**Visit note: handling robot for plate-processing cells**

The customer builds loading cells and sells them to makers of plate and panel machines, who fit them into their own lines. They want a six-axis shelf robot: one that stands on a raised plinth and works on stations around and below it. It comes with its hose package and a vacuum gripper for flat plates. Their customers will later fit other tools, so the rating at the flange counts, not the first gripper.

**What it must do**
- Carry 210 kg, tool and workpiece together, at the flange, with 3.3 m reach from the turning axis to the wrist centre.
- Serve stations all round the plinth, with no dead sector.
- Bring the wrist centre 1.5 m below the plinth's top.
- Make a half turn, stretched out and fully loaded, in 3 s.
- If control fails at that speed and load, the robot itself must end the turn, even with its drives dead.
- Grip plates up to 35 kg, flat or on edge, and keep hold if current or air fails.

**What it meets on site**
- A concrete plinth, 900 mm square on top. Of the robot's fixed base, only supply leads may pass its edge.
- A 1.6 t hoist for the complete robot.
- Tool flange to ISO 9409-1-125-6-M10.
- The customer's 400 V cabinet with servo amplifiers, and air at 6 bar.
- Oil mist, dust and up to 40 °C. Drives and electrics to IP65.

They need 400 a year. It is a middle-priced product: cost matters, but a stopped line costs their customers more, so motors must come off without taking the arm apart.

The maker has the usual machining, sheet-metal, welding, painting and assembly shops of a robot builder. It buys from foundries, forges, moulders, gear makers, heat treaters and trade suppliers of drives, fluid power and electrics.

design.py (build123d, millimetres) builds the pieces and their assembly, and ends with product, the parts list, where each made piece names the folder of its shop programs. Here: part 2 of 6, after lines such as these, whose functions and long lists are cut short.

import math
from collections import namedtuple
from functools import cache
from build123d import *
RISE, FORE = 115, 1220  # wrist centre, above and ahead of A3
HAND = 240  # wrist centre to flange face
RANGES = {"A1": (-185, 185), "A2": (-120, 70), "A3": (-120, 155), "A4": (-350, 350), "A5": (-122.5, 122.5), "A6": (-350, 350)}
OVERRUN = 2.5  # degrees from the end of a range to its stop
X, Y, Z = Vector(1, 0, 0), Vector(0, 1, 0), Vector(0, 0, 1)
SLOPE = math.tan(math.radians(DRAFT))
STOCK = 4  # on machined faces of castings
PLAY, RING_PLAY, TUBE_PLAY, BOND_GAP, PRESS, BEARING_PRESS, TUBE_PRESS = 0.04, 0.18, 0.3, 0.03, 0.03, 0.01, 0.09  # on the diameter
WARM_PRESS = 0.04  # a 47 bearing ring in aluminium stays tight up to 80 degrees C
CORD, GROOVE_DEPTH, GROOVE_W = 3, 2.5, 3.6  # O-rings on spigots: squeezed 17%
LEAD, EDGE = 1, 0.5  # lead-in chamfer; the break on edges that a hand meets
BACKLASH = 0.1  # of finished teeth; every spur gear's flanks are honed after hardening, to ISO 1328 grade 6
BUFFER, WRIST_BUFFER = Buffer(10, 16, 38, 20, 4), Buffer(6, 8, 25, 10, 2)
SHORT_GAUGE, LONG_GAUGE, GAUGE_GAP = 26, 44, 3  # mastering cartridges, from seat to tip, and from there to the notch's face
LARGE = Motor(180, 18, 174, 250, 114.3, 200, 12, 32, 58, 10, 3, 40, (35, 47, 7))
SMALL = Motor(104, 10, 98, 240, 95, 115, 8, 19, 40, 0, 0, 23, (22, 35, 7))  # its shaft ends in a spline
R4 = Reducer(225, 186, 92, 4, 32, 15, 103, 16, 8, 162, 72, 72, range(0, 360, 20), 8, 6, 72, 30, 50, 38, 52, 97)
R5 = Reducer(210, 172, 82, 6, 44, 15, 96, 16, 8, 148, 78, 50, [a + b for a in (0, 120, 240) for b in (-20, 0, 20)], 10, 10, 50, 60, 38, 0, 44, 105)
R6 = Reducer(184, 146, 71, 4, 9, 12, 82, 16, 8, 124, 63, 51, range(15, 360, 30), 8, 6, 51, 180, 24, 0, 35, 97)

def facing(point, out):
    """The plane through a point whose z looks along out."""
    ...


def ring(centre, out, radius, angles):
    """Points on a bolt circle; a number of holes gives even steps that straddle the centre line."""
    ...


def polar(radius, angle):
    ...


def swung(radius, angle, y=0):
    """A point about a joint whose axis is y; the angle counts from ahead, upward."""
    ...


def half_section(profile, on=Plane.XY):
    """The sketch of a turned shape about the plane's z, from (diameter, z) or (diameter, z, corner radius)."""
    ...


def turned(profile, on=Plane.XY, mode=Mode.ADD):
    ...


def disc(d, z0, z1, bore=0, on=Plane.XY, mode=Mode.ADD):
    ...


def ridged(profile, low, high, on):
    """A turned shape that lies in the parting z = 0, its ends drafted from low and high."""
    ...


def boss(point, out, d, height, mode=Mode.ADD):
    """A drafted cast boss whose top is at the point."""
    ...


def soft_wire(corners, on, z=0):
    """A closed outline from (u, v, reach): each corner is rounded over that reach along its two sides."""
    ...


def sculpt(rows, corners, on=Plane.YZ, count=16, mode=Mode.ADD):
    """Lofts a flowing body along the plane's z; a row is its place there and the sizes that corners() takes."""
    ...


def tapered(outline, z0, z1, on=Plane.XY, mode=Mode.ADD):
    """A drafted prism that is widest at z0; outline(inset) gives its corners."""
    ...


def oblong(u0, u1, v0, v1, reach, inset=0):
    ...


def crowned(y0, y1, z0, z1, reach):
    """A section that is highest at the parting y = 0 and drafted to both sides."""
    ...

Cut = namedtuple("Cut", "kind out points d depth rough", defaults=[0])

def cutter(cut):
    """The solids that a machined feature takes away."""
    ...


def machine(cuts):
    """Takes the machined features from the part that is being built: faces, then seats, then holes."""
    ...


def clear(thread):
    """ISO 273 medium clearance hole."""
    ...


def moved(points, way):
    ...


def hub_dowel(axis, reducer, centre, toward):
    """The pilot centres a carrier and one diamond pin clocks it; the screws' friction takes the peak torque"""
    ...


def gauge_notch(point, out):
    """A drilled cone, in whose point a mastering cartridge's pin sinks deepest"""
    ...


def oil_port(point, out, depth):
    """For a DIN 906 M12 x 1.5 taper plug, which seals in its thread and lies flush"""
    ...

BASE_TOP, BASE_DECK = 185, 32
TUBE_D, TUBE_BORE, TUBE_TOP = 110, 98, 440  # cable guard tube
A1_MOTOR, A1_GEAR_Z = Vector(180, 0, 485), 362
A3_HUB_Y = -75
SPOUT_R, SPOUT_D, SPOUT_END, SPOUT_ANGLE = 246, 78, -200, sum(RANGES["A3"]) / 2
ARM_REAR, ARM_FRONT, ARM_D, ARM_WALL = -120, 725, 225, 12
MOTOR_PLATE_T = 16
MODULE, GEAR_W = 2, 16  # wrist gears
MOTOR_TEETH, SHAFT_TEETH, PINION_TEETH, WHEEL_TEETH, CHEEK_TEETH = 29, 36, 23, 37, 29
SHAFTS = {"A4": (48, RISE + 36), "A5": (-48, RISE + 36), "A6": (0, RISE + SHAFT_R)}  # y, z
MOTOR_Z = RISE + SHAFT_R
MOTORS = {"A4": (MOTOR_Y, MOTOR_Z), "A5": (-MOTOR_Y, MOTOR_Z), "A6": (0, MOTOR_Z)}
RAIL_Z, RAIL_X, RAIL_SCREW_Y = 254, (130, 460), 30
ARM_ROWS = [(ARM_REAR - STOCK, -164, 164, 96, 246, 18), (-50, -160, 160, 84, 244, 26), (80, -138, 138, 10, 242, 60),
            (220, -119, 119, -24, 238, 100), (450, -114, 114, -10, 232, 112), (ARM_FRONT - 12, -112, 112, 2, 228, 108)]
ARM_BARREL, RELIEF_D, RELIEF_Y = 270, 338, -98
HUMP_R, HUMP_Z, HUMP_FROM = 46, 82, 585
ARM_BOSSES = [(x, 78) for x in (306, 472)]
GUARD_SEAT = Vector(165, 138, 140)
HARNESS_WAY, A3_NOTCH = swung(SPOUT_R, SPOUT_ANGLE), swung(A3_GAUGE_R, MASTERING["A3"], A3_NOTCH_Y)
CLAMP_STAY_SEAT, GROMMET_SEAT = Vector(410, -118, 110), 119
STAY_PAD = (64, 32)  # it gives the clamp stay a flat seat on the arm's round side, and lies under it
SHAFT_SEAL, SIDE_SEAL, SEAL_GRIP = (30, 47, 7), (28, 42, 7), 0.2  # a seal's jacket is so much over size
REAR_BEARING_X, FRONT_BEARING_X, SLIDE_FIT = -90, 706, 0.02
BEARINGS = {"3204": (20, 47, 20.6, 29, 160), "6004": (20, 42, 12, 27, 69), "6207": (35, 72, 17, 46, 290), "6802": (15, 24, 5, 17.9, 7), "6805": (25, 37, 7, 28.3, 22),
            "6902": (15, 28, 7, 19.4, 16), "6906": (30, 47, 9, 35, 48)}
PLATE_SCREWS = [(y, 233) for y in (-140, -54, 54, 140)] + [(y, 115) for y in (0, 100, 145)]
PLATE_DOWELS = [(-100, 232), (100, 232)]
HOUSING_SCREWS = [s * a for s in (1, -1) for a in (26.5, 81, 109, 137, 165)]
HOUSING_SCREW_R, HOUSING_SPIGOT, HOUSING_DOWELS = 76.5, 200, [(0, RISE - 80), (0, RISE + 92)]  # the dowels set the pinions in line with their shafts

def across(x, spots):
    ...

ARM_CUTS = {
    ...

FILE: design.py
    "housing screws": Cut("tap", X, ring((ARM_FRONT - 4, 0, RISE), X, HOUSING_SCREW_R, HOUSING_SCREWS), 10, 23),
    "housing dowels": Cut("ream", X, across(ARM_FRONT - 4, HOUSING_DOWELS), 6, 12),
    **{f"rail pad {k}": Cut("strip", Z, [(x, y, RAIL_Z) for y in (-62, 62)], 64, 8) for k, x in enumerate(RAIL_X, 1)},
    "rail screws": Cut("tap", Z, [(x, s * RAIL_SCREW_Y, RAIL_Z) for x in RAIL_X for s in (-1, 1)], 8, 18),
}


def arm_reliefs(wall, mode):
    """Room for the A3 motor on the left, and for the A3 reducer and the link arm's head on the right."""
    half = 95 + wall
    tapered(lambda inset: oblong(-200, half + 7, -200, half + 7, 30, inset), -204, wall * 4 - STOCK, Plane.XZ, mode)
    d, face = ARM_BARREL + 10 + 2 * wall, -A3_HUB_Y + STOCK - wall
    turned([(0, face), (d, face), (d + 2, -RELIEF_Y - wall), (RELIEF_D + 2 * wall, -RELIEF_Y - wall), (RELIEF_D + 2 * wall + 6, 190), (0, 190)], Plane.XZ, mode)


@cache
def arm_body():
    with BuildPart() as part:
        sculpt(ARM_ROWS, crowned)
        turned([(0, ARM_FRONT - 44), (ARM_D - 9, ARM_FRONT - 44), (ARM_D + 3, ARM_FRONT - 28), (ARM_D + 3, ARM_FRONT + STOCK), (0, ARM_FRONT + STOCK)], facing((0, 0, RISE), X))
        turned([(0, -8), (ARM_BARREL + 5, -8), (ARM_BARREL + 6, 0), (ARM_BARREL, 84), (0, 84)], Plane.XZ)
        tapered(lambda inset: [(40, -120 + inset, 10), (270 - 4 * inset, 10, 10), (40, 40, 10)], 0, 36, Plane.XZ)  # web ahead of the barrel, under the arm
        turned([(0, HUMP_FROM), (2 * HUMP_R, HUMP_FROM + 4, 20), (2 * HUMP_R, ARM_FRONT + STOCK), (0, ARM_FRONT + STOCK)], facing((0, 0, RISE + HUMP_Z), X))
        for x in RAIL_X:
            for s in (-1, 1):
                tapered(lambda inset: oblong(x - 22, x + 22, 205, RAIL_Z + STOCK + 2, 5, inset), 0, s * 48, Plane.XZ)
        tapered(lambda inset: oblong(GUARD_SEAT.X - 50, GUARD_SEAT.X + 50, GUARD_SEAT.Z - 16, GUARD_SEAT.Z + 26, 8, inset), -100, -GUARD_SEAT.Y - STOCK, Plane.XZ)
        tapered(lambda inset: oblong(*(CLAMP_STAY_SEAT.X + s * STAY_PAD[0] / 2 for s in (-1, 1)), *(CLAMP_STAY_SEAT.Z + s * STAY_PAD[1] / 2 for s in (-1, 1)), 8, inset),
                100, STOCK - CLAMP_STAY_SEAT.Y, Plane.XZ)
        for x, z in ARM_BOSSES:
            for s in (-1, 1):
                boss((x, s * 120, z), Y * s, 26, 20)
        turned([(0, 90), (SPOUT_D + 8, 90), (SPOUT_D, -SPOUT_END, 3), (0, -SPOUT_END)], facing(HARNESS_WAY, -Y))
        boss(A3_NOTCH, -Y, 22, 12)
        boss(HARNESS_WAY + Y * GROMMET_SEAT, Y, 68, 24)
        brow = [(RELIEF_D - 8, 100), (RELIEF_D + 52, 100), (RELIEF_D + 44, 158, 8), (RELIEF_D - 8, 158)]  # the curved rib over the link arm's head
        revolve(half_section(brow, Plane((0, 0, 0), swung(1, 28), -Y)), Axis((0, 0, 0), -Y), 62)
        arm_reliefs(0, Mode.SUBTRACT)
        turned([(0, -10), (105, -10), (104, 0), (109, 90), (0, 90)], Plane.XZ, Mode.SUBTRACT)
    return part.part


@cache
def arm_core():
    """The hollow in which the three shafts run, and the harness's way across it"""
    w = ARM_WALL
    with BuildPart() as part:
        rows = [(-72, *ARM_ROWS[1][1:]), *ARM_ROWS[2:5], (ARM_FRONT - 38, *ARM_ROWS[5][1:])]
        sculpt(rows, lambda y0, y1, z0, z1, reach: crowned(y0 + w + 2, y1 - w - 2, z0 + w + 4, z1 - w - 2, reach - 8))
        arm_reliefs(w, Mode.SUBTRACT)
        disc(236, -30, 100, on=Plane.XZ, mode=Mode.SUBTRACT)
        turned([(196, 14, 6), (246, 14, 6), (246, 62, 6), (196, 62, 6)], Plane.XZ)
        for window in ([(102, 40), (135, 55), (135, 135), (55, 135), (40, 102)], [(-40, 102), (-50, 135), (-74, 135), (-74, 82)]):  # from the barrel's hollow to the shafts'
            extrude(Face(soft_wire([(*corner, 4) for corner in window], Plane.XZ, 17)), 40, -Y)
        for screw in ARM_CUTS["A3 motor screws"].points:
            disc(26, 0, 70, on=facing(screw, -Y), mode=Mode.SUBTRACT)
        for side in (Y, -Y):  # collars for the grommets
            disc(72, 82, 130, on=facing(HARNESS_WAY, side), mode=Mode.SUBTRACT)
        disc(56, ARM_FRONT - 60, ARM_FRONT + 70, on=facing((0, 0, RISE - 24), X))
        disc(28, ARM_REAR - 50, -60, on=facing((0, 0, MOTOR_Z), X))
        turned([(0, SPOUT_END - 45), (48, SPOUT_END - 45), (52, SPOUT_END - 1), (52, 106), (48, 165), (0, 165)], facing(HARNESS_WAY, Y))
    return part.part


def make_arm():
    with BuildPart() as part:
        add(arm_body())
        add(arm_core(), clean=False, mode=Mode.SUBTRACT)
        machine(ARM_CUTS)
    return part.part


def make_motor_plate():
    with BuildPart() as part:
        with BuildSketch(Plane.YZ.offset(ARM_REAR)):
            with BuildLine():
                FilletPolyline(*MOTOR_PLATE, radius=MOTOR_PLATE_R, close=True)
            make_face()
        extrude(amount=MOTOR_PLATE_T, dir=-X)
        chamfer(part.faces().filter_by(Axis.X).edges(), EDGE)
        machine(MOTOR_PLATE_CUTS)
    return part.part


WRIST_MOTOR_X = ARM_REAR - MOTOR_PLATE_T
MOTOR_PLATE, MOTOR_PLATE_R = [(-163, 122), (-94, 122), (-72, 101), (163, 101), (163, 241), (-163, 241)], 12
MOTOR_PLATE_CUTS = {
    "motor pilots": Cut("bore", -X, across(WRIST_MOTOR_X, MOTORS.values()), SMALL.pilot, MOTOR_PLATE_T + 0.5),
    "motor screws": Cut("tap", -X, [p for c in across(WRIST_MOTOR_X, MOTORS.values()) for p in ring(c, X, SMALL.circle / 2, 4)], SMALL.screw, MOTOR_PLATE_T + 3),
    "plate screws": Cut("drill", -X, across(WRIST_MOTOR_X, PLATE_SCREWS), clear(6), MOTOR_PLATE_T + 1),
    "dowels": Cut("ream", -X, across(WRIST_MOTOR_X, PLATE_DOWELS), 6, MOTOR_PLATE_T + 1),
}

# ---------------------------------------------------------------- wrist housing, in the arm's frame
A4_HUB = 912
HOUSING_REAR, HOUSING_FLOOR, HOUSING_FRONT = ARM_FRONT - 4, 748, A4_HUB - R4.flange_z - R4.flange_t
RIM_RELIEF = 0.3  # the housing bears on its spigot's face alone, under the screws
GEAR_PLANES = {"A4": 797, "A5": 777, "A6": 757}
GEAR_BEARING_SEAT, GEAR_BEARING_W = BEARINGS["3204"][1] - WARM_PRESS, BEARINGS["3204"][2]
TUBE_BEARING_SEAT = BEARINGS["6207"][1] + SLIDE_FIT  # the outer rings slide in
CORE_BEARING_SEAT, MITRE_BEARING_SEAT = [BEARINGS[size][1] - BEARING_PRESS for size in ("6802", "6902")]
PINION_SEAT = HOUSING_REAR + GEAR_BEARING_W  # the arm's face holds the outer rings against it
NECK_FLANGE_D, NECK_FLANGE_T, FLANGE_D = 164, 15, 160  # the rims that carry the notches of A4 and A6
HOLDER_T, HOLDER_SCREWS = 8, (-7, 7)  # the plates that hold their cartridges
A4_HOLDER_SEAT = Vector(846, 0, RISE + NECK_FLANGE_D / 2 + GAUGE_GAP + LONG_GAUGE - HOLDER_T)
HOUSING_CUTS = {
    "rear face": Cut("face", -X, [(HOUSING_REAR, 0, RISE)], 270, STOCK + 1),
    "spigot": Cut("rebate", -X, [(ARM_FRONT + RIM_RELIEF, 0, RISE)], 300, 5, HOUSING_SPIGOT - RING_PLAY),
    "pinion shaft ways": Cut("spot", -X, across(HOUSING_REAR, SHAFTS.values()), 40, 33),
    "bearing seats": Cut("bore", -X, across(HOUSING_REAR, SHAFTS.values()), GEAR_BEARING_SEAT, PINION_SEAT - HOUSING_REAR, 40),
    "housing screws": Cut("drill", -X, ring((HOUSING_REAR, 0, RISE), X, HOUSING_SCREW_R, HOUSING_SCREWS), clear(10), 33),
    "dowels": Cut("ream", -X, across(HOUSING_REAR, HOUSING_DOWELS), 6, 12),
    "front face": Cut("face", X, [(HOUSING_FRONT, 0, RISE)], 240, STOCK + 1, 170),
    "floor": Cut("face", X, [(HOUSING_FLOOR, 0, RISE)], 174, STOCK + 1),
    "A4 ring seat": Cut("bore", X, [(HOUSING_FRONT, 0, RISE)], R4.body, 50, 176),
    "A4 ring screws": Cut("tap", X, ring((HOUSING_FRONT, 0, RISE), X, R4.ring_r, R4.ring_n), R4.ring_m, 23),
    "plug seat": Cut("spot", Z, [(772, 0, RISE + HUMP_Z + HUMP_R)], 28, 5),
    "oil plug": Cut("tap", Z, [(772, 0, RISE + HUMP_Z + HUMP_R - 5)], 18, 34),
    "holder pad": Cut("strip", Z, [A4_HOLDER_SEAT + X * s for s in (-18, 42)], 56, 8),
    "holder screws": Cut("tap", Z, [A4_HOLDER_SEAT + Y * v for v in HOLDER_SCREWS], 5, 11),
}


@cache
def housing_casting():
    rear, front = HOUSING_REAR - STOCK, HOUSING_FRONT + STOCK
    with BuildPart() as part:
        turned([(0, rear), (ARM_D + 4, rear), (ARM_D - 2, front), (0, front)], facing((0, 0, RISE), X))
        turned([(0, rear), (2 * HUMP_R, rear), (2 * HUMP_R - 6, front - 8, 16), (0, front - 8)], facing((0, 0, RISE + HUMP_Z), X))
        turned([(0, front), (180, front), (175, HOUSING_FLOOR + STOCK), (0, HOUSING_FLOOR + STOCK)], facing((0, 0, RISE), X), Mode.SUBTRACT)
    return part.part


def make_wrist_housing():
    with BuildPart() as part:
        add(housing_casting())
        machine(HOUSING_CUTS)
    return part.part


# ---------------------------------------------------------------- wrist body, about the wrist centre
AHEAD, LEFT = facing((0, 0, 0), X), facing((0, 0, 0), Y)
NECK_FOOT, NECK_ROOT, NECK_D = A4_HUB - FORE, 126, 96
NECK_SEAT = NECK_FOOT + NECK_FLANGE_T
NECK = [(0, NECK_FOOT), (NECK_ROOT + 22, NECK_FOOT), (112, NECK_SEAT + 12, 16), (NECK_D, -80), (NECK_D, -20), (0, -20)]
KNUCKLE_D, KNUCKLE_LEFT, KNUCKLE_RIGHT = 126, 56, -50
RIDGE = 5  # stock at the parting
Mitre = namedtuple("Mitre", "teeth face toe back hub bore")  # toe, back: from the crossing of the axes to the hub's ends
BIG_MITRE, SMALL_MITRE = Mitre(31, 11, 25, 55, 46, 34), Mitre(19, 8, 15, 33, 26, 14)
MITRE_SCREW, MITRE_SCREW_AT = (5, 6), Vector(0, BIG_MITRE.hub / 2, 46)  # a large mitre gear's set screw
KNUCKLE_SEAL = (42, 55, 7)  # it is pressed in first, and the small mitre gear passes through its lip
WAVE_SPRING, WAVE_ROOM = (71, 61, 0.6, 3.4), 3  # outside, bore, thickness, height
A5_GAUGE = Vector(-80, -NECK_D / 2 - GAUGE_GAP - SHORT_GAUGE, 0)
NECK_CUTS = {"screw seat": Cut("rebate", X, [(NECK_SEAT, 0, 0)], NECK_FLANGE_D + 4, 8, NECK_ROOT)}
WRIST_CUTS = {
    "left face": Cut("face", Y, [Y * KNUCKLE_LEFT], KNUCKLE_D + 6, 8),
    "mitre room": Cut("bore", Y, [Y * KNUCKLE_LEFT], R5.pilot, 94, 68),
    "A5 hub screws": Cut("tap", Y, ring(Y * KNUCKLE_LEFT, Y, R5.hub_r, R5.hub_angles), R5.hub_m, 17),
    **hub_dowel("A5", R5, Y * KNUCKLE_LEFT, Y),
    "right face": Cut("face", -Y, [Y * KNUCKLE_RIGHT], KNUCKLE_D + 6, 8),
    "shaft way": Cut("spot", -Y, [Y * KNUCKLE_RIGHT], 46, 16),
    "seal seat": Cut("bore", -Y, [Y * KNUCKLE_RIGHT], KNUCKLE_SEAL[1], KNUCKLE_SEAL[2] + LEAD, 46),
    "A5 notch": gauge_notch((A5_GAUGE.X, -NECK_D / 2, 0), -Y),
    "foot": Cut("face", -X, [X * NECK_FOOT], NECK_FLANGE_D + 6, 8),
    "bearing bore": Cut("bore", -X, [X * NECK_FOOT], TUBE_BEARING_SEAT, WAVE_ROOM - NECK_FOOT - BIG_MITRE.back, 68),
    "mitre way": Cut("bore", -X, [X * NECK_FOOT], 66, -NECK_FOOT - 19, 64),
    "A4 hub screws": Cut("drill", -X, ring(X * NECK_FOOT, X, R4.hub_r, R4.hub_angles), clear(R4.hub_m), NECK_FLANGE_T + 1),
    **hub_dowel("A4", R4, X * NECK_FOOT, -X),
    "A4 notch": gauge_notch((NECK_FOOT + NECK_FLANGE_T / 2, 0, NECK_FLANGE_D / 2), Z),
}


@cache
def wrist_blank():
    with BuildPart() as part:
        turned(NECK, AHEAD)
        for d, low, high, on in ((NECK_FLANGE_D, NECK_FOOT, NECK_SEAT, AHEAD), (KNUCKLE_D, KNUCKLE_RIGHT, KNUCKLE_LEFT, LEFT)):
            ridged([(0, low - 9), (d, low - 9), (d, high + 9), (0, high + 9)], low - RIDGE, high + RIDGE, on)
    return part.part


@cache
def wrist_core():
    with BuildPart() as part:
        turned([(0, NECK_FOOT - 60), (68, NECK_FOOT - 60), (68, -58), (64, -56), (64, 0), (0, 0)], AHEAD)
        turned([(0, -100), (38, -100), (38, -34), (72, -34), (72, 110), (0, 110)], LEFT)
    return part.part


def make_wrist_body():
    with BuildPart() as part:
        add(wrist_blank())
        add(wrist_core(), mode=Mode.SUBTRACT)
        machine(NECK_CUTS | WRIST_CUTS)
    return part.part


# ---------------------------------------------------------------- swing housing, about the wrist centre
CHEEK_D, CHEEK_IN, CHEEK_OUT, CHEEK_ROOM, CHEEK_CROWN = 238, 62, 146, 213, 186
GEAR_CHEEK_IN, GEAR_CHEEK_OUT, GEAR_COVER_T = -55, -112, 13
CHEEK_PITCH = MODULE * CHEEK_TEETH
CHEEK_SEAT, CHEEK_FLOOR, CHEEK_GEAR_ROOM = -62, -82.6, 76
CHEEK_AXES = [X * (k * CHEEK_PITCH) for k in range(3)]
A5_FACE = KNUCKLE_LEFT + R5.flange_z
A6_HUB = 226
A6_FACE = A6_HUB - R6.flange_z - R6.flange_t
SWING_DOME = [(0, 76), (60, 82, 30), (150, 114, 60), (186, 140, 30), (186, A6_FACE + 9), (0, A6_FACE + 9)]
SWING_WEB = [(40, 72, 136, -96, 96), (100, 64, 132, -84, 84), (160, 40, 110, -62, 62), (198, 30, 86, -36, 36)]
DOME_SCREW_R = (CHEEK_D + CHEEK_ROOM) / 4
DOME_SCREWS = ring(Y * CHEEK_OUT, Y, DOME_SCREW_R, 6)
GEAR_COVER_SCREWS = [Vector(x, GEAR_CHEEK_OUT, s * z) for x, z in ((-34, 38), (58, 48), (144, 35)) for s in (-1, 1)]
RETAINER_SCREWS = [(CHEEK_PITCH * k, z) for k in (0.5, 1.5) for z in (-28, 28)]
# A buffer lies in a notch on each shoulder of the hand, and meets the neck
A5_STOP_ANGLE = 180 - RANGES["A5"][1] - OVERRUN
A5_BUFFERS = [(swung(136, s * A5_STOP_ANGLE) - out * (50.5 + WRIST_BUFFER.h), out) for s in (1, -1) for out in [swung(1, s * (A5_STOP_ANGLE + 90))]]
A6_HOLDER_SEAT = Vector(192, HOLDER_T - FLANGE_D / 2 - GAUGE_GAP - SHORT_GAUGE, 0)
A6_PORT = Vector(137, 119, 0)
SWING_CUTS = {
    "cheek rim": Cut("face", Y, [Y * CHEEK_OUT], CHEEK_D + 6, 8, 190),
    "cheek room": Cut("bore", Y, [Y * CHEEK_OUT], CHEEK_ROOM, CHEEK_OUT - A5_FACE, 160),
    "A5 ring seat": Cut("bore", Y, [Y * A5_FACE], R5.body, A5_FACE - CHEEK_IN + 2, 160),
    "A5 ring screws": Cut("tap", Y, ring(Y * A5_FACE, Y, R5.ring_r, R5.ring_n), R5.ring_m, 23),
    "dome screws": Cut("tap", Y, DOME_SCREWS, 5, 13),
    "gear rim": Cut("strip", -Y, [(-80, GEAR_CHEEK_OUT, 0), (184, GEAR_CHEEK_OUT, 0)], 144, 8),
    "gear room": Cut("keyseat", -Y, moved(CHEEK_AXES[::2], Y * GEAR_CHEEK_OUT), CHEEK_GEAR_ROOM, CHEEK_FLOOR - GEAR_CHEEK_OUT),
    "pivot shaft way": Cut("spot", -Y, [Y * CHEEK_FLOOR], 43, 29),
    "bearing seats": Cut("bore", -Y, moved(CHEEK_AXES, Y * CHEEK_FLOOR), GEAR_BEARING_SEAT, CHEEK_SEAT - CHEEK_FLOOR),
    "idler relief": Cut("spot", -Y, moved(CHEEK_AXES[1:2], Y * CHEEK_FLOOR), 36, 23.6),
    "cross shaft way": Cut("spot", -Y, moved(CHEEK_AXES[2:], Y * CHEEK_FLOOR), 43, 72),
    "retainer screws": Cut("tap", -Y, [(x, CHEEK_FLOOR, z) for x, z in RETAINER_SCREWS], 4, 10),
    "cover screws": Cut("tap", -Y, GEAR_COVER_SCREWS, 5, 13),
    "A6 face": Cut("face", X, [X * A6_FACE], 194, 8, 130),
    "A6 ring seat": Cut("bore", X, [X * A6_FACE], R6.body, 53, 110),
    "mitre room": Cut("pocket", X, [X * 105], 58, 12),
    "A6 ring screws": Cut("tap", X, ring(X * A6_FACE, X, R6.ring_r, R6.ring_n), R6.ring_m, 21),
    "A6 plug seat": Cut("spot", Y, [A6_PORT + Y * 9], 16, 9),
    "A6 oil port": oil_port(A6_PORT, Y, 13),
    "A6 oil way": Cut("drill", Y, [A6_PORT], 8, 37),
    "A5 gauge seat": Cut("spot", -Y, [A5_GAUGE - Y * STOCK], 17, STOCK),
    "A5 gauge": Cut("tap", -Y, [A5_GAUGE], 8, SHORT_GAUGE),
    "holder pad": Cut("face", -Y, [A6_HOLDER_SEAT], 42, STOCK + 1),
    "holder screws": Cut("tap", -Y, [A6_HOLDER_SEAT + Z * v for v in HOLDER_SCREWS], 5, 10),
    **{f"buffer {k}": Cut("tap", out, [point], WRIST_BUFFER.stud, 10) for k, (point, out) in enumerate(A5_BUFFERS, 1)},
}


def gear_cheek(inset=0):
    """The small cheek's outline: round about A5, narrower at the cross shaft."""
    big, small, far = 66 - inset, 54 - inset, 2 * CHEEK_PITCH
    lean = math.degrees(math.acos((big - small) / far))
    (a, b), (c, d) = polar(big, lean), polar(small, lean)
    with BuildSketch(mode=Mode.PRIVATE) as outline:
        with BuildLine():
            ThreePointArc((a, b), (-big, 0), (a, -b))
            Line((a, -b), (far + c, -d))
            ThreePointArc((far + c, -d), (far + small, 0), (far + c, d))
            Line((far + c, d), (a, b))
        make_face()
    return outline.sketch.face()


@cache
def swing_blank():
    near, far, lean = GEAR_CHEEK_IN, GEAR_CHEEK_OUT - 5, 80 * SLOPE
    with BuildPart() as part:
        extrude(Plane.XZ.offset(40) * gear_cheek(), 90, -Y)
        with BuildSketch(Plane.YZ):
            Polygon((near, 0), (near - lean, 80), (far + lean, 80), (far, 0), (far + lean, -80), (near - lean, -80), align=None)
        extrude(amount=200, both=True, mode=Mode.INTERSECT)
        ridged(SWING_DOME, 70, A6_FACE + RIDGE, AHEAD)
        ridged([(0, CHEEK_IN - 3), (CHEEK_D, CHEEK_IN - 3, 28), (CHEEK_D, CHEEK_OUT + 9), (0, CHEEK_OUT + 9)], CHEEK_IN - 1, CHEEK_OUT + RIDGE, LEFT)
        sculpt(SWING_WEB, lambda y0, y1, z0, z1: [(y0, 0, 0), (y0 + 4, z0, 10), (y1, z0, 40), (y1 + 2, 0, 0), (y1, z1, 40), (y0 + 4, z1, 10)], count=8)
        disc(62, 10, 60, on=facing(CHEEK_AXES[2], -Y))  # it shuts the cross shaft's way between cheek and hand
        for z in (14, -14):
            tapered(lambda inset: oblong(A5_GAUGE.X - 12, -56, A5_GAUGE.Y - 2, near - 1, 4, inset), 0, z)
            tapered(lambda inset: oblong(A6_HOLDER_SEAT.X - 11, A6_HOLDER_SEAT.X + 11, A6_HOLDER_SEAT.Y - 3, -84, 2, inset), 0, z)
        for (point, out), s in zip(A5_BUFFERS, (1, -1)):
            along = swung(1, s * A5_STOP_ANGLE)
            extrude(Face(Wire.make_polygon([point + along * u + out * v for u, v in ((-15, 0), (30, 0), (30, 30), (-15, 30))])), 46, Y, both=True, mode=Mode.SUBTRACT)
    return part.part


@cache
def swing_cores():
    with BuildPart() as cheek:
        turned([(0, CHEEK_IN - 5), (164, CHEEK_IN - 5), (164, A5_FACE + STOCK), (205, A5_FACE + STOCK), (205, 220), (0, 220)], LEFT)
    with BuildPart() as hand:
        turned([(0, 97), (56, 97, 6), (116, 134, 10), (124, A6_FACE - 49), (138, A6_FACE - 49), (138, A6_FACE + 90), (0, A6_FACE + 90)], AHEAD)
        extrude(Face(soft_wire(oblong(0, 84, -54, 54, 34), Plane.YZ, 121)), 31, X)
    with BuildPart() as gears:
        add(cutter(SWING_CUTS["gear room"]._replace(points=moved(CHEEK_AXES[::2], Y * (CHEEK_FLOOR - 84)), d=CHEEK_GEAR_ROOM - 2 * STOCK, depth=80)))
    return [cheek.part, hand.part, gears.part]


def make_swing_housing():
    with BuildPart() as part:
        add(swing_blank())
        add(swing_cores(), clean=False, mode=Mode.SUBTRACT)
        machine(SWING_CUTS)
    return part.part


GEAR_COVER_CUTS = {
    "joint face": Cut("strip", Y, [(-80, GEAR_CHEEK_OUT, 0), (184, GEAR_CHEEK_OUT, 0)], 144, STOCK + 1),
    "recess": Cut("keyseat", Y, moved(CHEEK_AXES[::2], Y * GEAR_CHEEK_OUT), 60, 5),
    "counterbores": Cut("spot", -Y, moved(GEAR_COVER_SCREWS, -Y * GEAR_COVER_T), 10, GEAR_COVER_T - 6),
    "screw holes": Cut("drill", -Y, moved(GEAR_COVER_SCREWS, -Y * 6), clear(5), 6.5),
    "grease port": oil_port((CHEEK_PITCH / 2, GEAR_CHEEK_OUT - GEAR_COVER_T, 0), -Y, 11),
}


def gear_cover_casting():
    with BuildPart() as part:
        loft([Plane.XZ.offset(h - GEAR_CHEEK_OUT) * gear_cheek(h * 0.1) for h in (-3, GEAR_COVER_T)], ruled=True)
        fillet(part.faces().sort_by(Axis.Y)[0].edges(), 6)
    return part.part


def make_gear_cover():
    with BuildPart() as part:
        add(gear_cover_casting())
        machine(GEAR_COVER_CUTS)
    return part.part


# ---------------------------------------------------------------- turned pieces
# Outside and inside are (diameter, z) with z rising; grooves, threads and coves, which are grooves with a round floor, are (diameter, from, to).
Round = namedtuple("Round", "outside inside grooves threads coves", defaults=[(), (), (), ()])
COVE_R = 2


def steps(*sizes, edge=0.5):
    """z, diameter, z, diameter, ..., z as a profile with chamfered ends; a negative edge for a bore."""
    profile = [p for k in range(1, len(sizes), 2) for p in ((sizes[k], sizes[k - 1]), (sizes[k], sizes[k + 1]))]
    (d0, z0), (d1, z1) = profile[0], profile[-1]
    return [(d0 - 2 * edge, z0), (d0, z0 + abs(edge)), *profile[1:-1], (d1, z1 - abs(edge)), (d1 - 2 * edge, z1)]


def diameter_at(profile, z):
    return next((a[0] + (b[0] - a[0]) * (z - a[1]) / (b[1] - a[1]) for a, b in zip(profile, profile[1:]) if a[1] <= z < b[1]), 0)


def is_inner(shape, d, z):
    return bool(shape.inside) and abs(diameter_at(shape.inside, z) - d) < abs(diameter_at(shape.outside, z) - d)


def lathe(shape):
    """Revolves a round piece about z and sinks its grooves."""
    inside = list(shape.inside) or [(0, shape.outside[0][1]), (0, shape.outside[-1][1])]
    turned(list(dict.fromkeys([*shape.outside, *inside[::-1]])))
    for d, z0, z1 in shape.grooves:
        inner = is_inner(shape, d, (z0 + z1) / 2)
        disc(d if inner else d + 30, z0, z1, 0 if inner else d, mode=Mode.SUBTRACT)
    for d, z0, z1 in shape.coves:
        turned([(d, z0, COVE_R), (d + 30, z0), (d + 30, z1), (d, z1, COVE_R)], mode=Mode.SUBTRACT)


def flank(module, teeth, angle=20):
    """Radius and half the gap's angle at the root, the base, the pitch circle and past the tip of an involute."""
    pitch = module * teeth / 2
    base, root = pitch * math.cos(math.radians(angle)), pitch - 1.25 * module
    involute = lambda r: math.tan(math.acos(min(1, base / r))) - math.acos(min(1, base / r))
    low = max(base, root + 0.3 * module)
    return [(r, math.degrees((math.pi * module / 2 + BACKLASH) / 2 / pitch - involute(pitch) + involute(r))) for r in (root, low, (low + pitch) / 2, pitch, pitch + 0.6 * module, pitch + 1.2 * module)]


def tooth_gap(module, teeth, angle):
    """The outline of one gap, centred on +x."""
    a, b = [[Vector(polar(r, s * half)) for r, half in flank(module, teeth, angle)] for s in (-1, 1)]
    return Wire([Edge.make_line(a[0], a[1]), Edge.make_spline(a[1:]), Edge.make_line(a[-1], b[-1]), Edge.make_spline(b[:0:-1]), Edge.make_line(b[1], b[0]), Edge.make_line(b[0], a[0])])


def hob(module, teeth, z0, z1, angle=20):
    """Cuts spur teeth; one tooth points along +x."""
    gap = Solid.extrude(Pos(0, 0, z0) * Face(tooth_gap(module, teeth, angle)), Z * (z1 - z0))
    add([Rot(0, 0, (k + 0.5) * 360 / teeth) * gap for k in range(teeth)], clean=False, mode=Mode.SUBTRACT)


# Involute spline 16z x 1m with side fit, after ISO 4156; it has the 25 degree flanks and the deep root of a gear hob
Involute = namedtuple("Involute", "module teeth angle tip bore major length")
SPLINE = Involute(1, 16, 25, 18, 15.2, 18.5, 18)
RUN_OUT_D, RUN_OUT = 13, 12  # the neck into which the hob runs out


def hob_spline(z):
    hob(SPLINE.module, SPLINE.teeth, z, z + SPLINE.length, SPLINE.angle)


def spline_outline():
    """The section of the spline broach; one tooth points along +x."""
    pitch, angle = SPLINE.module * SPLINE.teeth, math.radians(SPLINE.angle)
    leans = [(d / 2, math.acos(pitch * math.cos(angle) / d)) for d in (SPLINE.bore - 0.2, pitch, (pitch + SPLINE.major) / 2, SPLINE.major)]
    side = [(r, math.degrees(math.pi / 2 / SPLINE.teeth + math.tan(angle) - angle - math.tan(lean) + lean)) for r, lean in leans]
    return [polar(r, k * 360 / SPLINE.teeth - s * half) for k in range(SPLINE.teeth) for s in (1, -1) for r, half in side[::s]]


def broach_spline(length):
    with BuildSketch(mode=Mode.PRIVATE) as section:
        Polygon(*spline_outline(), align=None)
    extrude(section.sketch, length, Z, mode=Mode.SUBTRACT)


# A shaft end: diameter, its key's width, and how far the key stands out. A Motor has the same three.
ShaftEnd = namedtuple("ShaftEnd", "shaft key key_h", defaults=[5, 2])


def keyway_depth(end):
    return end.shaft / 2 + end.key_h + 0.3


def broach(end, z0, z1):
    """A keyway along +x for that shaft end."""
    add(Solid.make_box(keyway_depth(end), end.key, z1 - z0, Plane((0, -end.key / 2, z0))), mode=Mode.SUBTRACT)


def keyseat(z, length, end):
    """For a DIN 6885 A key on +x."""
    return Cut("keyseat", X, [(end.shaft / 2 + 0.5, 0, z + s * (length - end.key) / 2) for s in (-1, 1)], end.key, end.key - end.key_h + 0.5)


# DIN 471 rings, by shaft: outside, groove, thickness. A shaft runs on past the face that its ring holds
CIRCLIPS, CLIP_END = {14: (17.6, 13.4, 1), 17: (20.8, 16.2, 1), 18: (21.8, 17, 1.2), 20: (25, 19, 1.2), 30: (35.6, 28.6, 1.5), 46: (53, 43.5, 1.75)}, 4


def clip_groove(shaft, face, side=-1):
    """For a ring that lies on that side of a face."""
    _, groove, thickness = CIRCLIPS[shaft]
    return groove, *sorted((face, face + side * (thickness + 0.1)))


def o_ring_groove(bore, z):
    return bore - 2 * GROOVE_DEPTH, z - GROOVE_W / 2, z + GROOVE_W / 2


# A1 drive
A1_MODULE, A1_PINION_TEETH, A1_WHEEL_TEETH, A1_GEAR_W = 2.5, 29, 115, 30
A1_WEB, A1_WHEEL_SCREW_R, A1_PINION_L = 14, 84, A1_MOTOR.Z - 6 - A1_GEAR_Z

# The pinion slides onto the keyed motor shaft (H7/k6), and a screw in the shaft's DIN 332 centre thread draws it against the shaft's end
CENTRE_THREAD, CENTRE_DEPTH, PINION_WASHER, PINION_SUNK = 12, 28, (35, 13, 5), 18
A1_PINION = Round(steps(0, A1_MODULE * (A1_PINION_TEETH + 2), A1_GEAR_W, 54, A1_PINION_L),
                  steps(0, 42, PINION_SUNK, 22, A1_MOTOR.Z - LARGE.shaft_l - A1_GEAR_Z, LARGE.shaft, A1_PINION_L, edge=-0.5))
A1_WEB_Z = (A1_GEAR_W - A1_WEB) / 2  # the web lies in the middle of the rim, so that the wheel stays flat in the quench
A1_WHEEL = Round(steps(0, A1_MODULE * (A1_WHEEL_TEETH + 2), A1_GEAR_W), steps(0, 246, A1_WEB_Z, 140, A1_WEB_Z + A1_WEB, 246, A1_GEAR_W, edge=-1))
A1_WHEEL_CUTS = {"screw holes": Cut("drill", Z, ring(Z * (A1_WEB_Z + A1_WEB), Z, A1_WHEEL_SCREW_R, 8), clear(8), A1_WEB + 1)}
TUBE_FOOT, TUBE_O_RING = BASE_TOP - 26, BASE_TOP - 16
GUARD_TUBE = Round(steps(TUBE_FOOT, TUBE_D + TUBE_PRESS, TUBE_TOP, edge=1), steps(TUBE_FOOT, TUBE_BORE, TUBE_TOP, edge=-1), [o_ring_groove(TUBE_D, TUBE_O_RING)])


def make_a1_pinion():
    with BuildPart() as part:
        lathe(A1_PINION)
        broach(LARGE, 0, A1_PINION_L)
        hob(A1_MODULE, A1_PINION_TEETH, 0, A1_GEAR_W)
    return part.part


def make_a1_wheel():
    with BuildPart() as part:
        lathe(A1_WHEEL)
        machine(A1_WHEEL_CUTS)
        hob(A1_MODULE, A1_WHEEL_TEETH, 0, A1_GEAR_W)
    return part.part


def make_guard_tube():
    with BuildPart() as part:
        lathe(GUARD_TUBE)
    return part.part


# Wrist drive
SIDE_END, A4_END, A5_END, MITRE_END, A6_END = ShaftEnd(17), ShaftEnd(46, 8, 3), ShaftEnd(30), ShaftEnd(BIG_MITRE.bore), ShaftEnd(SMALL_MITRE.bore)  # the hollow ones take shallow keys
GEAR_END = ShaftEnd(19, 6, 2.5)
Gear = namedtuple("Gear", "teeth width bore hub length end recess", defaults=[0])  # its circlip lies in the recess
REAR_GEAR_X = ARM_REAR + 1
GEARS = {"Shaft wheel": Gear(SHAFT_TEETH, GEAR_W, SIDE_END.shaft, SIDE_SEAL[0], REAR_BEARING_X - REAR_GEAR_X, SIDE_END, 28),  # the seal runs on its hub, whose keyway is stopped with sealant
         "A4 wheel": Gear(WHEEL_TEETH, GEAR_W, A4_END.shaft, 60, 23, A4_END, 61), "A5 wheel": Gear(WHEEL_TEETH, GEAR_W, A5_END.shaft, 42, 19, A5_END, 42),
         "A6 wheel": Gear(WHEEL_TEETH, GEAR_W, A6_END.shaft, 28, 19, A6_END, 24), "Cheek gear": Gear(CHEEK_TEETH, 14, GEAR_END.shaft, 28.5, 18.4, GEAR_END)}
SHAFT_D, MIDDLE_SHAFT_D = 29.8, 41.8  # ground straight; they run at 3600 and 5400 rpm, 70% of the 5200 and 7600 at which they would whirl
SHORT_KEY_L, SMALL_KEY_L, WHEEL_KEY = 14, 12, REAR_GEAR_X + 12
SLIP_19 = GEAR_END.shaft - PLAY
BOND_14, BOND_17, BOND_30, BOND_34 = [end.shaft - BOND_GAP for end in (A6_END, SIDE_END, A5_END, MITRE_END)]
SEAT_15, SEAT_20, SEAT_25, SEAT_30, SEAT_35 = [BEARINGS[size][0] + BEARING_PRESS for size in ("6802", "3204", "6805", "6906", "6207")]
# A hardened sleeve is splined and pressed onto each free end of a drive shaft, and runs in that end's bearing. Its mouth slides over the spline of a pinion or motor,
# which carries torque only (16 MPa on three flanks in four at the peak of 31 N m), floats by 0.05 each way, and lies in grease behind an O-ring.
SLEEVE_BORE, SLEEVE_GRIP, SLEEVE_REACH, TIP_GAP = 20, 30, 36, 2  # the reach is from its mouth to the tip of the shaft in it
SHAFT_END = SLEEVE_GRIP + RUN_OUT + SPLINE.length
SLEEVE_L, SLEEVE_SEAT = SLEEVE_REACH + TIP_GAP + SHAFT_END, SLEEVE_BORE + PRESS
MOTOR_TIP, PINION_TIP = WRIST_MOTOR_X + SMALL.shaft_l, 680
SHAFT_REAR, SHAFT_FRONT, REAR_MOUTH, FRONT_MOUTH = MOTOR_TIP + TIP_GAP, PINION_TIP - TIP_GAP, MOTOR_TIP - SLEEVE_REACH, PINION_TIP + SLEEVE_REACH
SLEEVE_NOSE = FRONT_MOUTH - FRONT_BEARING_X
SLEEVE = Round([*steps(0, SEAT_25, SLEEVE_NOSE)[:2], (SEAT_25, SLEEVE_NOSE), (28, SLEEVE_NOSE), *steps(SLEEVE_NOSE + 3, SEAT_30, REAR_BEARING_X + BEARINGS["6906"][2] - REAR_MOUTH, 33, SLEEVE_L)[1:]],
               steps(0, SLEEVE_BORE, SLEEVE_REACH - SPLINE.length + COVE_R, SPLINE.bore, SLEEVE_L - SLEEVE_GRIP - RUN_OUT, SLEEVE_BORE, SLEEVE_L, edge=-1))
SPLINE_O_RING, SPLINE_GROOVE = (17, 1.8), (17.1, 31.5, 33.9)  # the groove's diameter, and its sides from the shaft's tip
FRONT_END = (SHAFT_FRONT - SHAFT_END, SLEEVE_SEAT, SHAFT_FRONT - SPLINE.length - RUN_OUT, SPLINE.tip, SHAFT_FRONT)
FRONT_NECK, REAR_NECK = [(RUN_OUT_D, z, z + RUN_OUT + COVE_R) for z in (SHAFT_FRONT - SPLINE.length - RUN_OUT, SHAFT_REAR + SPLINE.length - COVE_R)]
SIDE_SHAFT = Round(steps(REAR_GEAR_X, BOND_17, REAR_BEARING_X, SEAT_20, REAR_BEARING_X + 12, 25, REAR_BEARING_X + 16, SHAFT_D, *FRONT_END),
                   grooves=[clip_groove(SIDE_END.shaft, REAR_GEAR_X + CLIP_END)], coves=[FRONT_NECK])
MIDDLE_SHAFT = Round(steps(SHAFT_REAR, SPLINE.tip, REAR_NECK[2], SLEEVE_SEAT, SHAFT_REAR + SHAFT_END, MIDDLE_SHAFT_D, *FRONT_END), coves=[REAR_NECK, FRONT_NECK])
SIDE_SHAFT_CUTS = {"keyseat": keyseat(WHEEL_KEY, SMALL_KEY_L, SIDE_END)}
# A motor's pinion is splined, centred on the plain part of the shaft, and lies between its shoulder and a circlip
MOTOR_PINION_L, MOTOR_PINION_BORE, MOTOR_PINION_Z = 29, SMALL.shaft + BOND_GAP, WRIST_MOTOR_X - REAR_GEAR_X - GEAR_W
MOTOR_PINION = Round(steps(0, MODULE * (MOTOR_TEETH + 2), GEAR_W, 36, MOTOR_PINION_L),
                     steps(0, SPLINE.bore, REAR_GEAR_X + GEAR_W + SPLINE.length - MOTOR_TIP, MOTOR_PINION_BORE, MOTOR_PINION_L, edge=-0.5))
CORE_REAR, TUBE_REAR, TUBE_FRONT = GEAR_PLANES["A6"] - FORE, GEAR_PLANES["A5"] - FORE, -SMALL_MITRE.back - 1
TUBE_BEARINGS = (NECK_FOOT + 5, -BIG_MITRE.back - 17)
MITRE_BEARING_X = TUBE_FRONT - BEARINGS["6902"][2]  # 520 N at rated torque and 1300 at peak, on a bearing of 4300 N dynamic and 2250 static
A5_TUBE = Round(steps(TUBE_REAR, BOND_30, TUBE_REAR + 19, 34, TUBE_BEARINGS[0], SEAT_35, TUBE_BEARINGS[0] + 17, 42, TUBE_BEARINGS[1], SEAT_35, -BIG_MITRE.back, BOND_34, TUBE_FRONT),
                steps(TUBE_REAR, CORE_BEARING_SEAT, TUBE_REAR + 5, 20, MITRE_BEARING_X, MITRE_BEARING_SEAT, TUBE_FRONT, edge=-0.3), [clip_groove(A5_END.shaft, TUBE_REAR + CLIP_END)])
CORE_SHAFT = Round(steps(CORE_REAR, BOND_14, TUBE_REAR - 1, SEAT_15, TUBE_REAR + 5, 17, MITRE_BEARING_X, SEAT_15, -SMALL_MITRE.back, BOND_14, CLIP_END - SMALL_MITRE.toe),
                   grooves=[clip_groove(A6_END.shaft, CORE_REAR + CLIP_END), clip_groove(A6_END.shaft, -SMALL_MITRE.toe, 1)])
TUBE_KEYS, CORE_KEYS, CROSS_KEY = (TUBE_REAR + 12, 6.5 - BIG_MITRE.back), (CORE_REAR + 12, 9 - SMALL_MITRE.back), CHEEK_SEAT + 24
TUBE_ENDS = (A5_END, MITRE_END)
A5_TUBE_CUTS, CORE_SHAFT_CUTS = [{f"{name} keyseat": keyseat(z, SMALL_KEY_L, end) for name, z, end in zip(("rear", "front"), keys, ends)} for keys, ends in ((TUBE_KEYS, TUBE_ENDS), (CORE_KEYS, [A6_END] * 2))]
CHEEK_END, CHEEK_KEY = 38.5, 29.6
COLLAR_D, COLLAR_FROM = KNUCKLE_SEAL[0], CHEEK_SEAT + SMALL_MITRE.back
SEAL_TRACK = (-24, -9)  # this band of the collar is induction-hardened for the knuckle seal's lip
CROSS_SHAFT = Round([*steps(CHEEK_SEAT + SMALL_MITRE.toe - CLIP_END, BOND_14, COLLAR_FROM)[:2], (BOND_14, COLLAR_FROM), (COLLAR_D - 3, COLLAR_FROM),  # a cone leads the collar into the seal
                     *steps(COLLAR_FROM + 2.6, COLLAR_D, -2, 26, 0, SEAT_20, 20.4, SLIP_19, CHEEK_END)[1:]], grooves=[clip_groove(A6_END.shaft, CHEEK_SEAT + SMALL_MITRE.toe)])
IDLER_SHAFT = Round(steps(-2, 25, 0, SEAT_20, 20.4, SLIP_19, CHEEK_END))
CHEEK_SHAFT_CUTS = {"keyseat": keyseat(CHEEK_KEY, SHORT_KEY_L, GEAR_END), "end screw": Cut("tap", Z, [Z * CHEEK_END], 8, 16)}
CROSS_SHAFT_CUTS = CHEEK_SHAFT_CUTS | {"mitre keyseat": keyseat(CROSS_KEY, SMALL_KEY_L, A6_END)}


def gear_blank(gear):
    recess = (gear.recess, CLIP_END) if gear.recess else ()
    return Round(steps(0, MODULE * (gear.teeth + 2), gear.width, gear.hub, gear.length), steps(0, *recess, gear.bore, gear.length, edge=-0.5))


def spur_gear(gear):
    lathe(gear_blank(gear))
    broach(gear.end, 0, gear.length)
    hob(MODULE, gear.teeth, 0, gear.width)


def make_motor_pinion():
    with BuildPart() as part:
        lathe(MOTOR_PINION)
        broach_spline(MOTOR_PINION_L)
        hob(MODULE, MOTOR_TEETH, 0, GEAR_W)
    return part.part


def make_shaft_wheel():
    with BuildPart() as part:
        spur_gear(GEARS["Shaft wheel"])
    return part.part


def make_a4_wheel():
    with BuildPart() as part:
        spur_gear(GEARS["A4 wheel"])
    return part.part


def make_a5_wheel():
    with BuildPart() as part:
        spur_gear(GEARS["A5 wheel"])
    return part.part


def make_a6_wheel():
    with BuildPart() as part:
        spur_gear(GEARS["A6 wheel"])
    return part.part


def make_cheek_gear():
    with BuildPart() as part:
        spur_gear(GEARS["Cheek gear"])
    return part.part


def pinion_blank(axis):
    tip, teeth = PINION_TIP - PINION_SEAT, GEAR_PLANES[axis] - PINION_SEAT
    neck, (groove, near, far) = tip + SPLINE.length, SPLINE_GROOVE
    return Round(steps(tip, SPLINE.tip, neck + RUN_OUT, SMALL.shaft, -23.6, SEAT_20, 0, 27, teeth, MODULE * (PINION_TEETH + 2), teeth + GEAR_W),
                 grooves=[clip_groove(20, -GEAR_BEARING_W), (groove, tip + near, tip + far)], coves=[(RUN_OUT_D, neck - COVE_R, neck + RUN_OUT)])


def pinion_shaft(axis):
    teeth = GEAR_PLANES[axis] - PINION_SEAT
    lathe(pinion_blank(axis))
    hob_spline(PINION_TIP - PINION_SEAT)
    hob(MODULE, PINION_TEETH, teeth, teeth + GEAR_W)


def make_a4_pinion_shaft():
    with BuildPart() as part:
        pinion_shaft("A4")
    return part.part


def make_a5_pinion_shaft():
    with BuildPart() as part:
        pinion_shaft("A5")
    return part.part


def make_a6_pinion_shaft():
    with BuildPart() as part:
        pinion_shaft("A6")
    return part.part


def make_side_shaft():
    with BuildPart() as part:
        lathe(SIDE_SHAFT)
        machine(SIDE_SHAFT_CUTS)
        hob_spline(SHAFT_FRONT - SPLINE.length)
    return part.part


def make_middle_shaft():
    with BuildPart() as part:
        lathe(MIDDLE_SHAFT)
        hob_spline(SHAFT_REAR)
        hob_spline(SHAFT_FRONT - SPLINE.length)
    return part.part


def make_sleeve():
    with BuildPart() as part:
        lathe(SLEEVE)
        broach_spline(SLEEVE_L)
    return part.part


def make_a5_tube():
    with BuildPart() as part:
        lathe(A5_TUBE)
        machine(A5_TUBE_CUTS)
    return part.part


def make_core_shaft():
    with BuildPart() as part:
        lathe(CORE_SHAFT)
        machine(CORE_SHAFT_CUTS)
    return part.part


def make_cross_shaft():
    with BuildPart() as part:
        lathe(CROSS_SHAFT)
        machine(CROSS_SHAFT_CUTS)
    return part.part


def make_idler_shaft():
    with BuildPart() as part:
        lathe(IDLER_SHAFT)
        machine(CHEEK_SHAFT_CUTS)
    return part.part


DOME_H, DOME_SEAT = CHEEK_CROWN - CHEEK_OUT, 6
DOME = Round([(CHEEK_ROOM - 2, -4), (CHEEK_ROOM - 0.1, -3), (CHEEK_ROOM - 0.1, 0), (CHEEK_D, 0), (CHEEK_D, 25, 24), (110, DOME_H, 300), (0, DOME_H)],
             [(203, -4), (203, 14), (90, 28), (0, 28)])
DOME_CUTS = {"counterbores": Cut("spot", Z, ring(Z * 28, Z, DOME_SCREW_R + 4.7, 6), 20, 28 - DOME_SEAT), "screw holes": Cut("drill", Z, ring(Z * DOME_SEAT, Z, DOME_SCREW_R, 6), clear(5), DOME_SEAT + 0.5),
             "oil plug": Cut("tap", Z, [Z * DOME_H], 18, 15)}


def make_dome():
    with BuildPart() as part:
        lathe(DOME)
        machine(DOME_CUTS)
    return part.part


# Tool flange: ISO 9409-1-125-6-M10
FLANGE_BORE, FLANGE_CIRCLE, FLANGE_T, FLANGE_WEB = 80, 125, HAND - A6_HUB, 5.5
TOOL_FLANGE = Round(steps(0, FLANGE_D, FLANGE_T, edge=1), steps(0, R6.pilot, FLANGE_WEB, FLANGE_BORE, FLANGE_T, edge=-0.5))
FLANGE_CUTS = {"counterbores": Cut("spot", Z, ring(Z * FLANGE_T, Z, R6.hub_r, R6.hub_angles), 14.5, FLANGE_T - FLANGE_WEB),
               "hub screws": Cut("drill", Z, ring(Z * FLANGE_WEB, Z, R6.hub_r, R6.hub_angles), clear(R6.hub_m), FLANGE_WEB + 0.5),
               "tool screws": Cut("tap", Z, ring(Z * FLANGE_T, Z, FLANGE_CIRCLE / 2, 6), 10, FLANGE_T + 3),
               "pin hole": Cut("ream", Z, ring(Z * FLANGE_T, Z, FLANGE_CIRCLE / 2, [0]), 10, FLANGE_T + 1),
               **hub_dowel("A6", R6, (0, 0, 0), -Z), "A6 notch": gauge_notch((0, FLANGE_D / 2, FLANGE_T / 2), Y)}


def make_tool_flange():
    with BuildPart() as part:
        lathe(TOOL_FLANGE)
        machine(FLANGE_CUTS)
    return part.part


# ---------------------------------------------------------------- gripper; z runs on from the flange's face
SPACER_L, SPACER_FOOT, SPACER_FOOT_T, SPACER_TOP, SPACER_SCREW_R = 200, 215, 20, 18, 94
GRIPPER, GRIPPER_CORNER = (610, 345, 40), 3
PAD, PAD_X, PAD_SCREWS = (270, 300, 56), 150, [(x, y) for x in (-100, 100) for y in (-120, 120)]
AIR_WAY, PAD_PORT_X, PAD_PORT_L = Vector(0, FLANGE_D / 2, 146), 45, 16
PAD_SWITCH_Y, PAD_BLOW_Y = 30, -30  # each pad's vacuum switch and blow-off port lie beside its ejector's
LINE_R, CLAMP_MOUTH, CLAMP_Z, CLAMP_TOP, CORD_EYE = 106, 20, (52, 84), 120, Vector(0, FLANGE_D / 2, 120)  # the wrist clamp holds the line along the spacer
CLAMP_SCREWS = [Vector(x, FLANGE_D / 2, z) for x in (-16, 16) for z in (CLAMP_Z[0] + 8, CLAMP_Z[1] - 8)]
SPACER = Round([(FLANGE_BORE - 2, -6), (FLANGE_BORE - PLAY, -5), (FLANGE_BORE - PLAY, 0), (FLANGE_D - 2, 0), (FLANGE_D, 1), (FLANGE_D, SPACER_L - SPACER_FOOT_T, 4),
                (SPACER_FOOT, SPACER_L - SPACER_FOOT_T, 3), (SPACER_FOOT, SPACER_L), (FLANGE_D - RING_PLAY, SPACER_L), (FLANGE_D - RING_PLAY, SPACER_L + 3), (FLANGE_D - 2, SPACER_L + 4)],
               steps(-6, 50, SPACER_TOP, 143, SPACER_L + 4, edge=-0.5))
SPACER_CUTS = {"tool screws": Cut("drill", -Z, ring((0, 0, 0), Z, FLANGE_CIRCLE / 2, 6), clear(10), SPACER_TOP + 1),
               "pin hole": Cut("ream", -Z, ring((0, 0, 0), Z, FLANGE_CIRCLE / 2, [0]), 10, 11),
               "plate screws": Cut("tap", Z, ring(Z * SPACER_L, Z, SPACER_SCREW_R, 8), 8, 13), "air way": Cut("tap", Y, [AIR_WAY + Y], 25, 14),
               "clamp screws": Cut("tap", Y, CLAMP_SCREWS, 5, 14), "cord screw": Cut("tap", Y, [CORD_EYE], 6, 11)}
GRIPPER_CUTS = {"recess": Cut("bore", -Z, [(0, 0, 0)], FLANGE_D, 5),
                "counterbores": Cut("spot", Z, ring(Z * GRIPPER[2], Z, SPACER_SCREW_R, 8), 15, 11),
                "spacer screws": Cut("drill", -Z, ring((0, 0, 0), Z, SPACER_SCREW_R, 8), clear(8), 31),
                "pad screws": Cut("tap", Z, [(s * PAD_X + x, y, GRIPPER[2]) for s in (-1, 1) for x, y in PAD_SCREWS], 8, 18),
                "air ways": Cut("drill", Z, [(s * PAD_PORT_X, s * y, GRIPPER[2]) for s in (-1, 1) for y in (0, PAD_SWITCH_Y, PAD_BLOW_Y)], 20, GRIPPER[2] + 1)}


def make_gripper_spacer():
    with BuildPart() as part:
        lathe(SPACER)
        machine(SPACER_CUTS)
    return part.part


def make_gripper_plate():
    with BuildPart() as part:
        with BuildSketch():
            RectangleRounded(*GRIPPER[:2], GRIPPER_CORNER)
        extrude(amount=GRIPPER[2])
        chamfer(part.faces().filter_by(Axis.Z).edges(), EDGE)
        machine(GRIPPER_CUTS)
    return part.part


# ---------------------------------------------------------------- counterbalance; z runs from the tail pin along the rod, x is up
BARREL_D, BARREL_BORE, BARREL_Z, BARREL_THREAD, ROD_D, ROD_THREAD = 80, 63, (72, 572), 68, 40, 30
SEAL_LEAD_D, SEAL_LEAD = 66, 5.5  # a 15 degree cone at each end of the bore closes the piston seal
GUIDE_RING = (43.1, ROD_D, 9.5)  # the rod rides on it, clear of the head
EYE_W, BUSH_D = 64, 58
GLAND_END, GLAND_FLAT, PORT_Z = 642, 42, 607
GLAND_NECK, EYE_NECK = 60, 52  # they carry the bellows
MANIFOLD, MANIFOLD_REAR, MANIFOLD_FOOT, TOWER_L = (103, 60, 124), -89, 22, 70  # from the port
TOWER = Vector(68, 0, MANIFOLD_REAR + TOWER_L / 2)
MANIFOLD_SCREWS = [(y, z) for y in (-20, 20) for z in (-8, 25)]
PISTON_Z, PISTON_L, ROD_EYE_L = -740, 38, 92  # from the rod pin
CYLINDER_EYE = Round([(0, -57), (114, -57, 56), (114, 26, 50), (BARREL_D, 58, 12), (BARREL_D, 72), (BARREL_THREAD, 72), (BARREL_THREAD, 95.5), (65, 97)], (), [(64, 72, 77)], [(BARREL_THREAD, 97, 77)])
BARREL = Round(steps(BARREL_Z[0], BARREL_D, BARREL_Z[1]),
               [*steps(BARREL_Z[0], BARREL_THREAD, 105, edge=-0.5)[:2], (BARREL_THREAD, 105), (SEAL_LEAD_D, 105), (BARREL_BORE, 105 + SEAL_LEAD),
                (BARREL_BORE, 539 - SEAL_LEAD), (SEAL_LEAD_D, 539), (BARREL_THREAD, 539), *steps(539, BARREL_THREAD, 566, 69, BARREL_Z[1], edge=-0.5)[2:]],
               [(69, 100, 105), (69, 539, 544)], [(BARREL_THREAD, BARREL_Z[0], 100), (BARREL_THREAD, 566, 544)])
GLAND = Round(steps(547, BARREL_THREAD, BARREL_Z[1], 104, GLAND_END, GLAND_NECK, 654, edge=1.5), steps(547, ROD_D + 8, 614, ROD_D + 0.4, 654, edge=-1),
              [(64, 568.4, 572), (ROD_D + 8, 633, 639), (GUIDE_RING[0], 619, 628.7), (ROD_D + 8, 646, 650)], [(BARREL_THREAD, 547, 568.4)])
PISTON = Round(steps(PISTON_Z, BARREL_BORE - 0.08, PISTON_Z + PISTON_L, edge=1), steps(PISTON_Z, ROD_THREAD, PISTON_Z + PISTON_L, edge=-0.5),
               [(55, PISTON_Z + 16, PISTON_Z + 22)], [(ROD_THREAD, PISTON_Z + PISTON_L, PISTON_Z)])
ROD = Round(steps(PISTON_Z + 2, ROD_THREAD, PISTON_Z + PISTON_L, ROD_D - 0.06, -ROD_EYE_L, ROD_THREAD, -58, edge=2),
            threads=[(ROD_THREAD, PISTON_Z + 2, PISTON_Z + PISTON_L - 6), (ROD_THREAD, -58, 6 - ROD_EYE_L)], coves=[(27, PISTON_Z + PISTON_L - 6, PISTON_Z + PISTON_L), (27, -ROD_EYE_L, 6 - ROD_EYE_L)])
PISTON_CUTS = {"spanner holes": Cut("drill", -Z, ring(Z * PISTON_Z, Z, 22, 4), 7, 10)}
ROD_EYE = Round([(EYE_NECK - 2, -ROD_EYE_L), (EYE_NECK, 1 - ROD_EYE_L), (EYE_NECK, -58, 20), (94, -22, 40), (94, 47, 46), (0, 47)])


def eye_cuts(z0, z1):
    return {**{f"{side} flat": Cut("strip", Y * s, [(0, s * EYE_W / 2, z) for z in (z0, z1)], 130, 27) for side, s in (("outer", 1), ("inner", -1))},
            "bush seat": Cut("bore", -Y, [-Y * EYE_W / 2], BUSH_D, EYE_W + 0.5)}


VENT = Vector(-BARREL_D / 2, 0, 66)  # of the idle room behind the piston
CYLINDER_EYE_CUTS = eye_cuts(64, -70) | {"vent": Cut("tap", -X, [VENT], 5, 8), "vent way": Cut("drill", -X, [VENT], 4, 40), "air way": Cut("drill", Z, [Z * 97], 8, 36)}
ROD_EYE_CUTS = eye_cuts(-70, 60) | {"rod thread": Cut("tap", -Z, [-Z * ROD_EYE_L], ROD_THREAD, 40)}
GLAND_CUTS = {"flat": Cut("strip", X, [(GLAND_FLAT, 0, z) for z in (560, 654)], 100, 12), "port": Cut("drill", X, [(GLAND_FLAT, 0, PORT_Z)], 10, 23),
              "manifold screws": Cut("tap", X, [(GLAND_FLAT, y, PORT_Z + z) for y, z in MANIFOLD_SCREWS], 8, 14)}
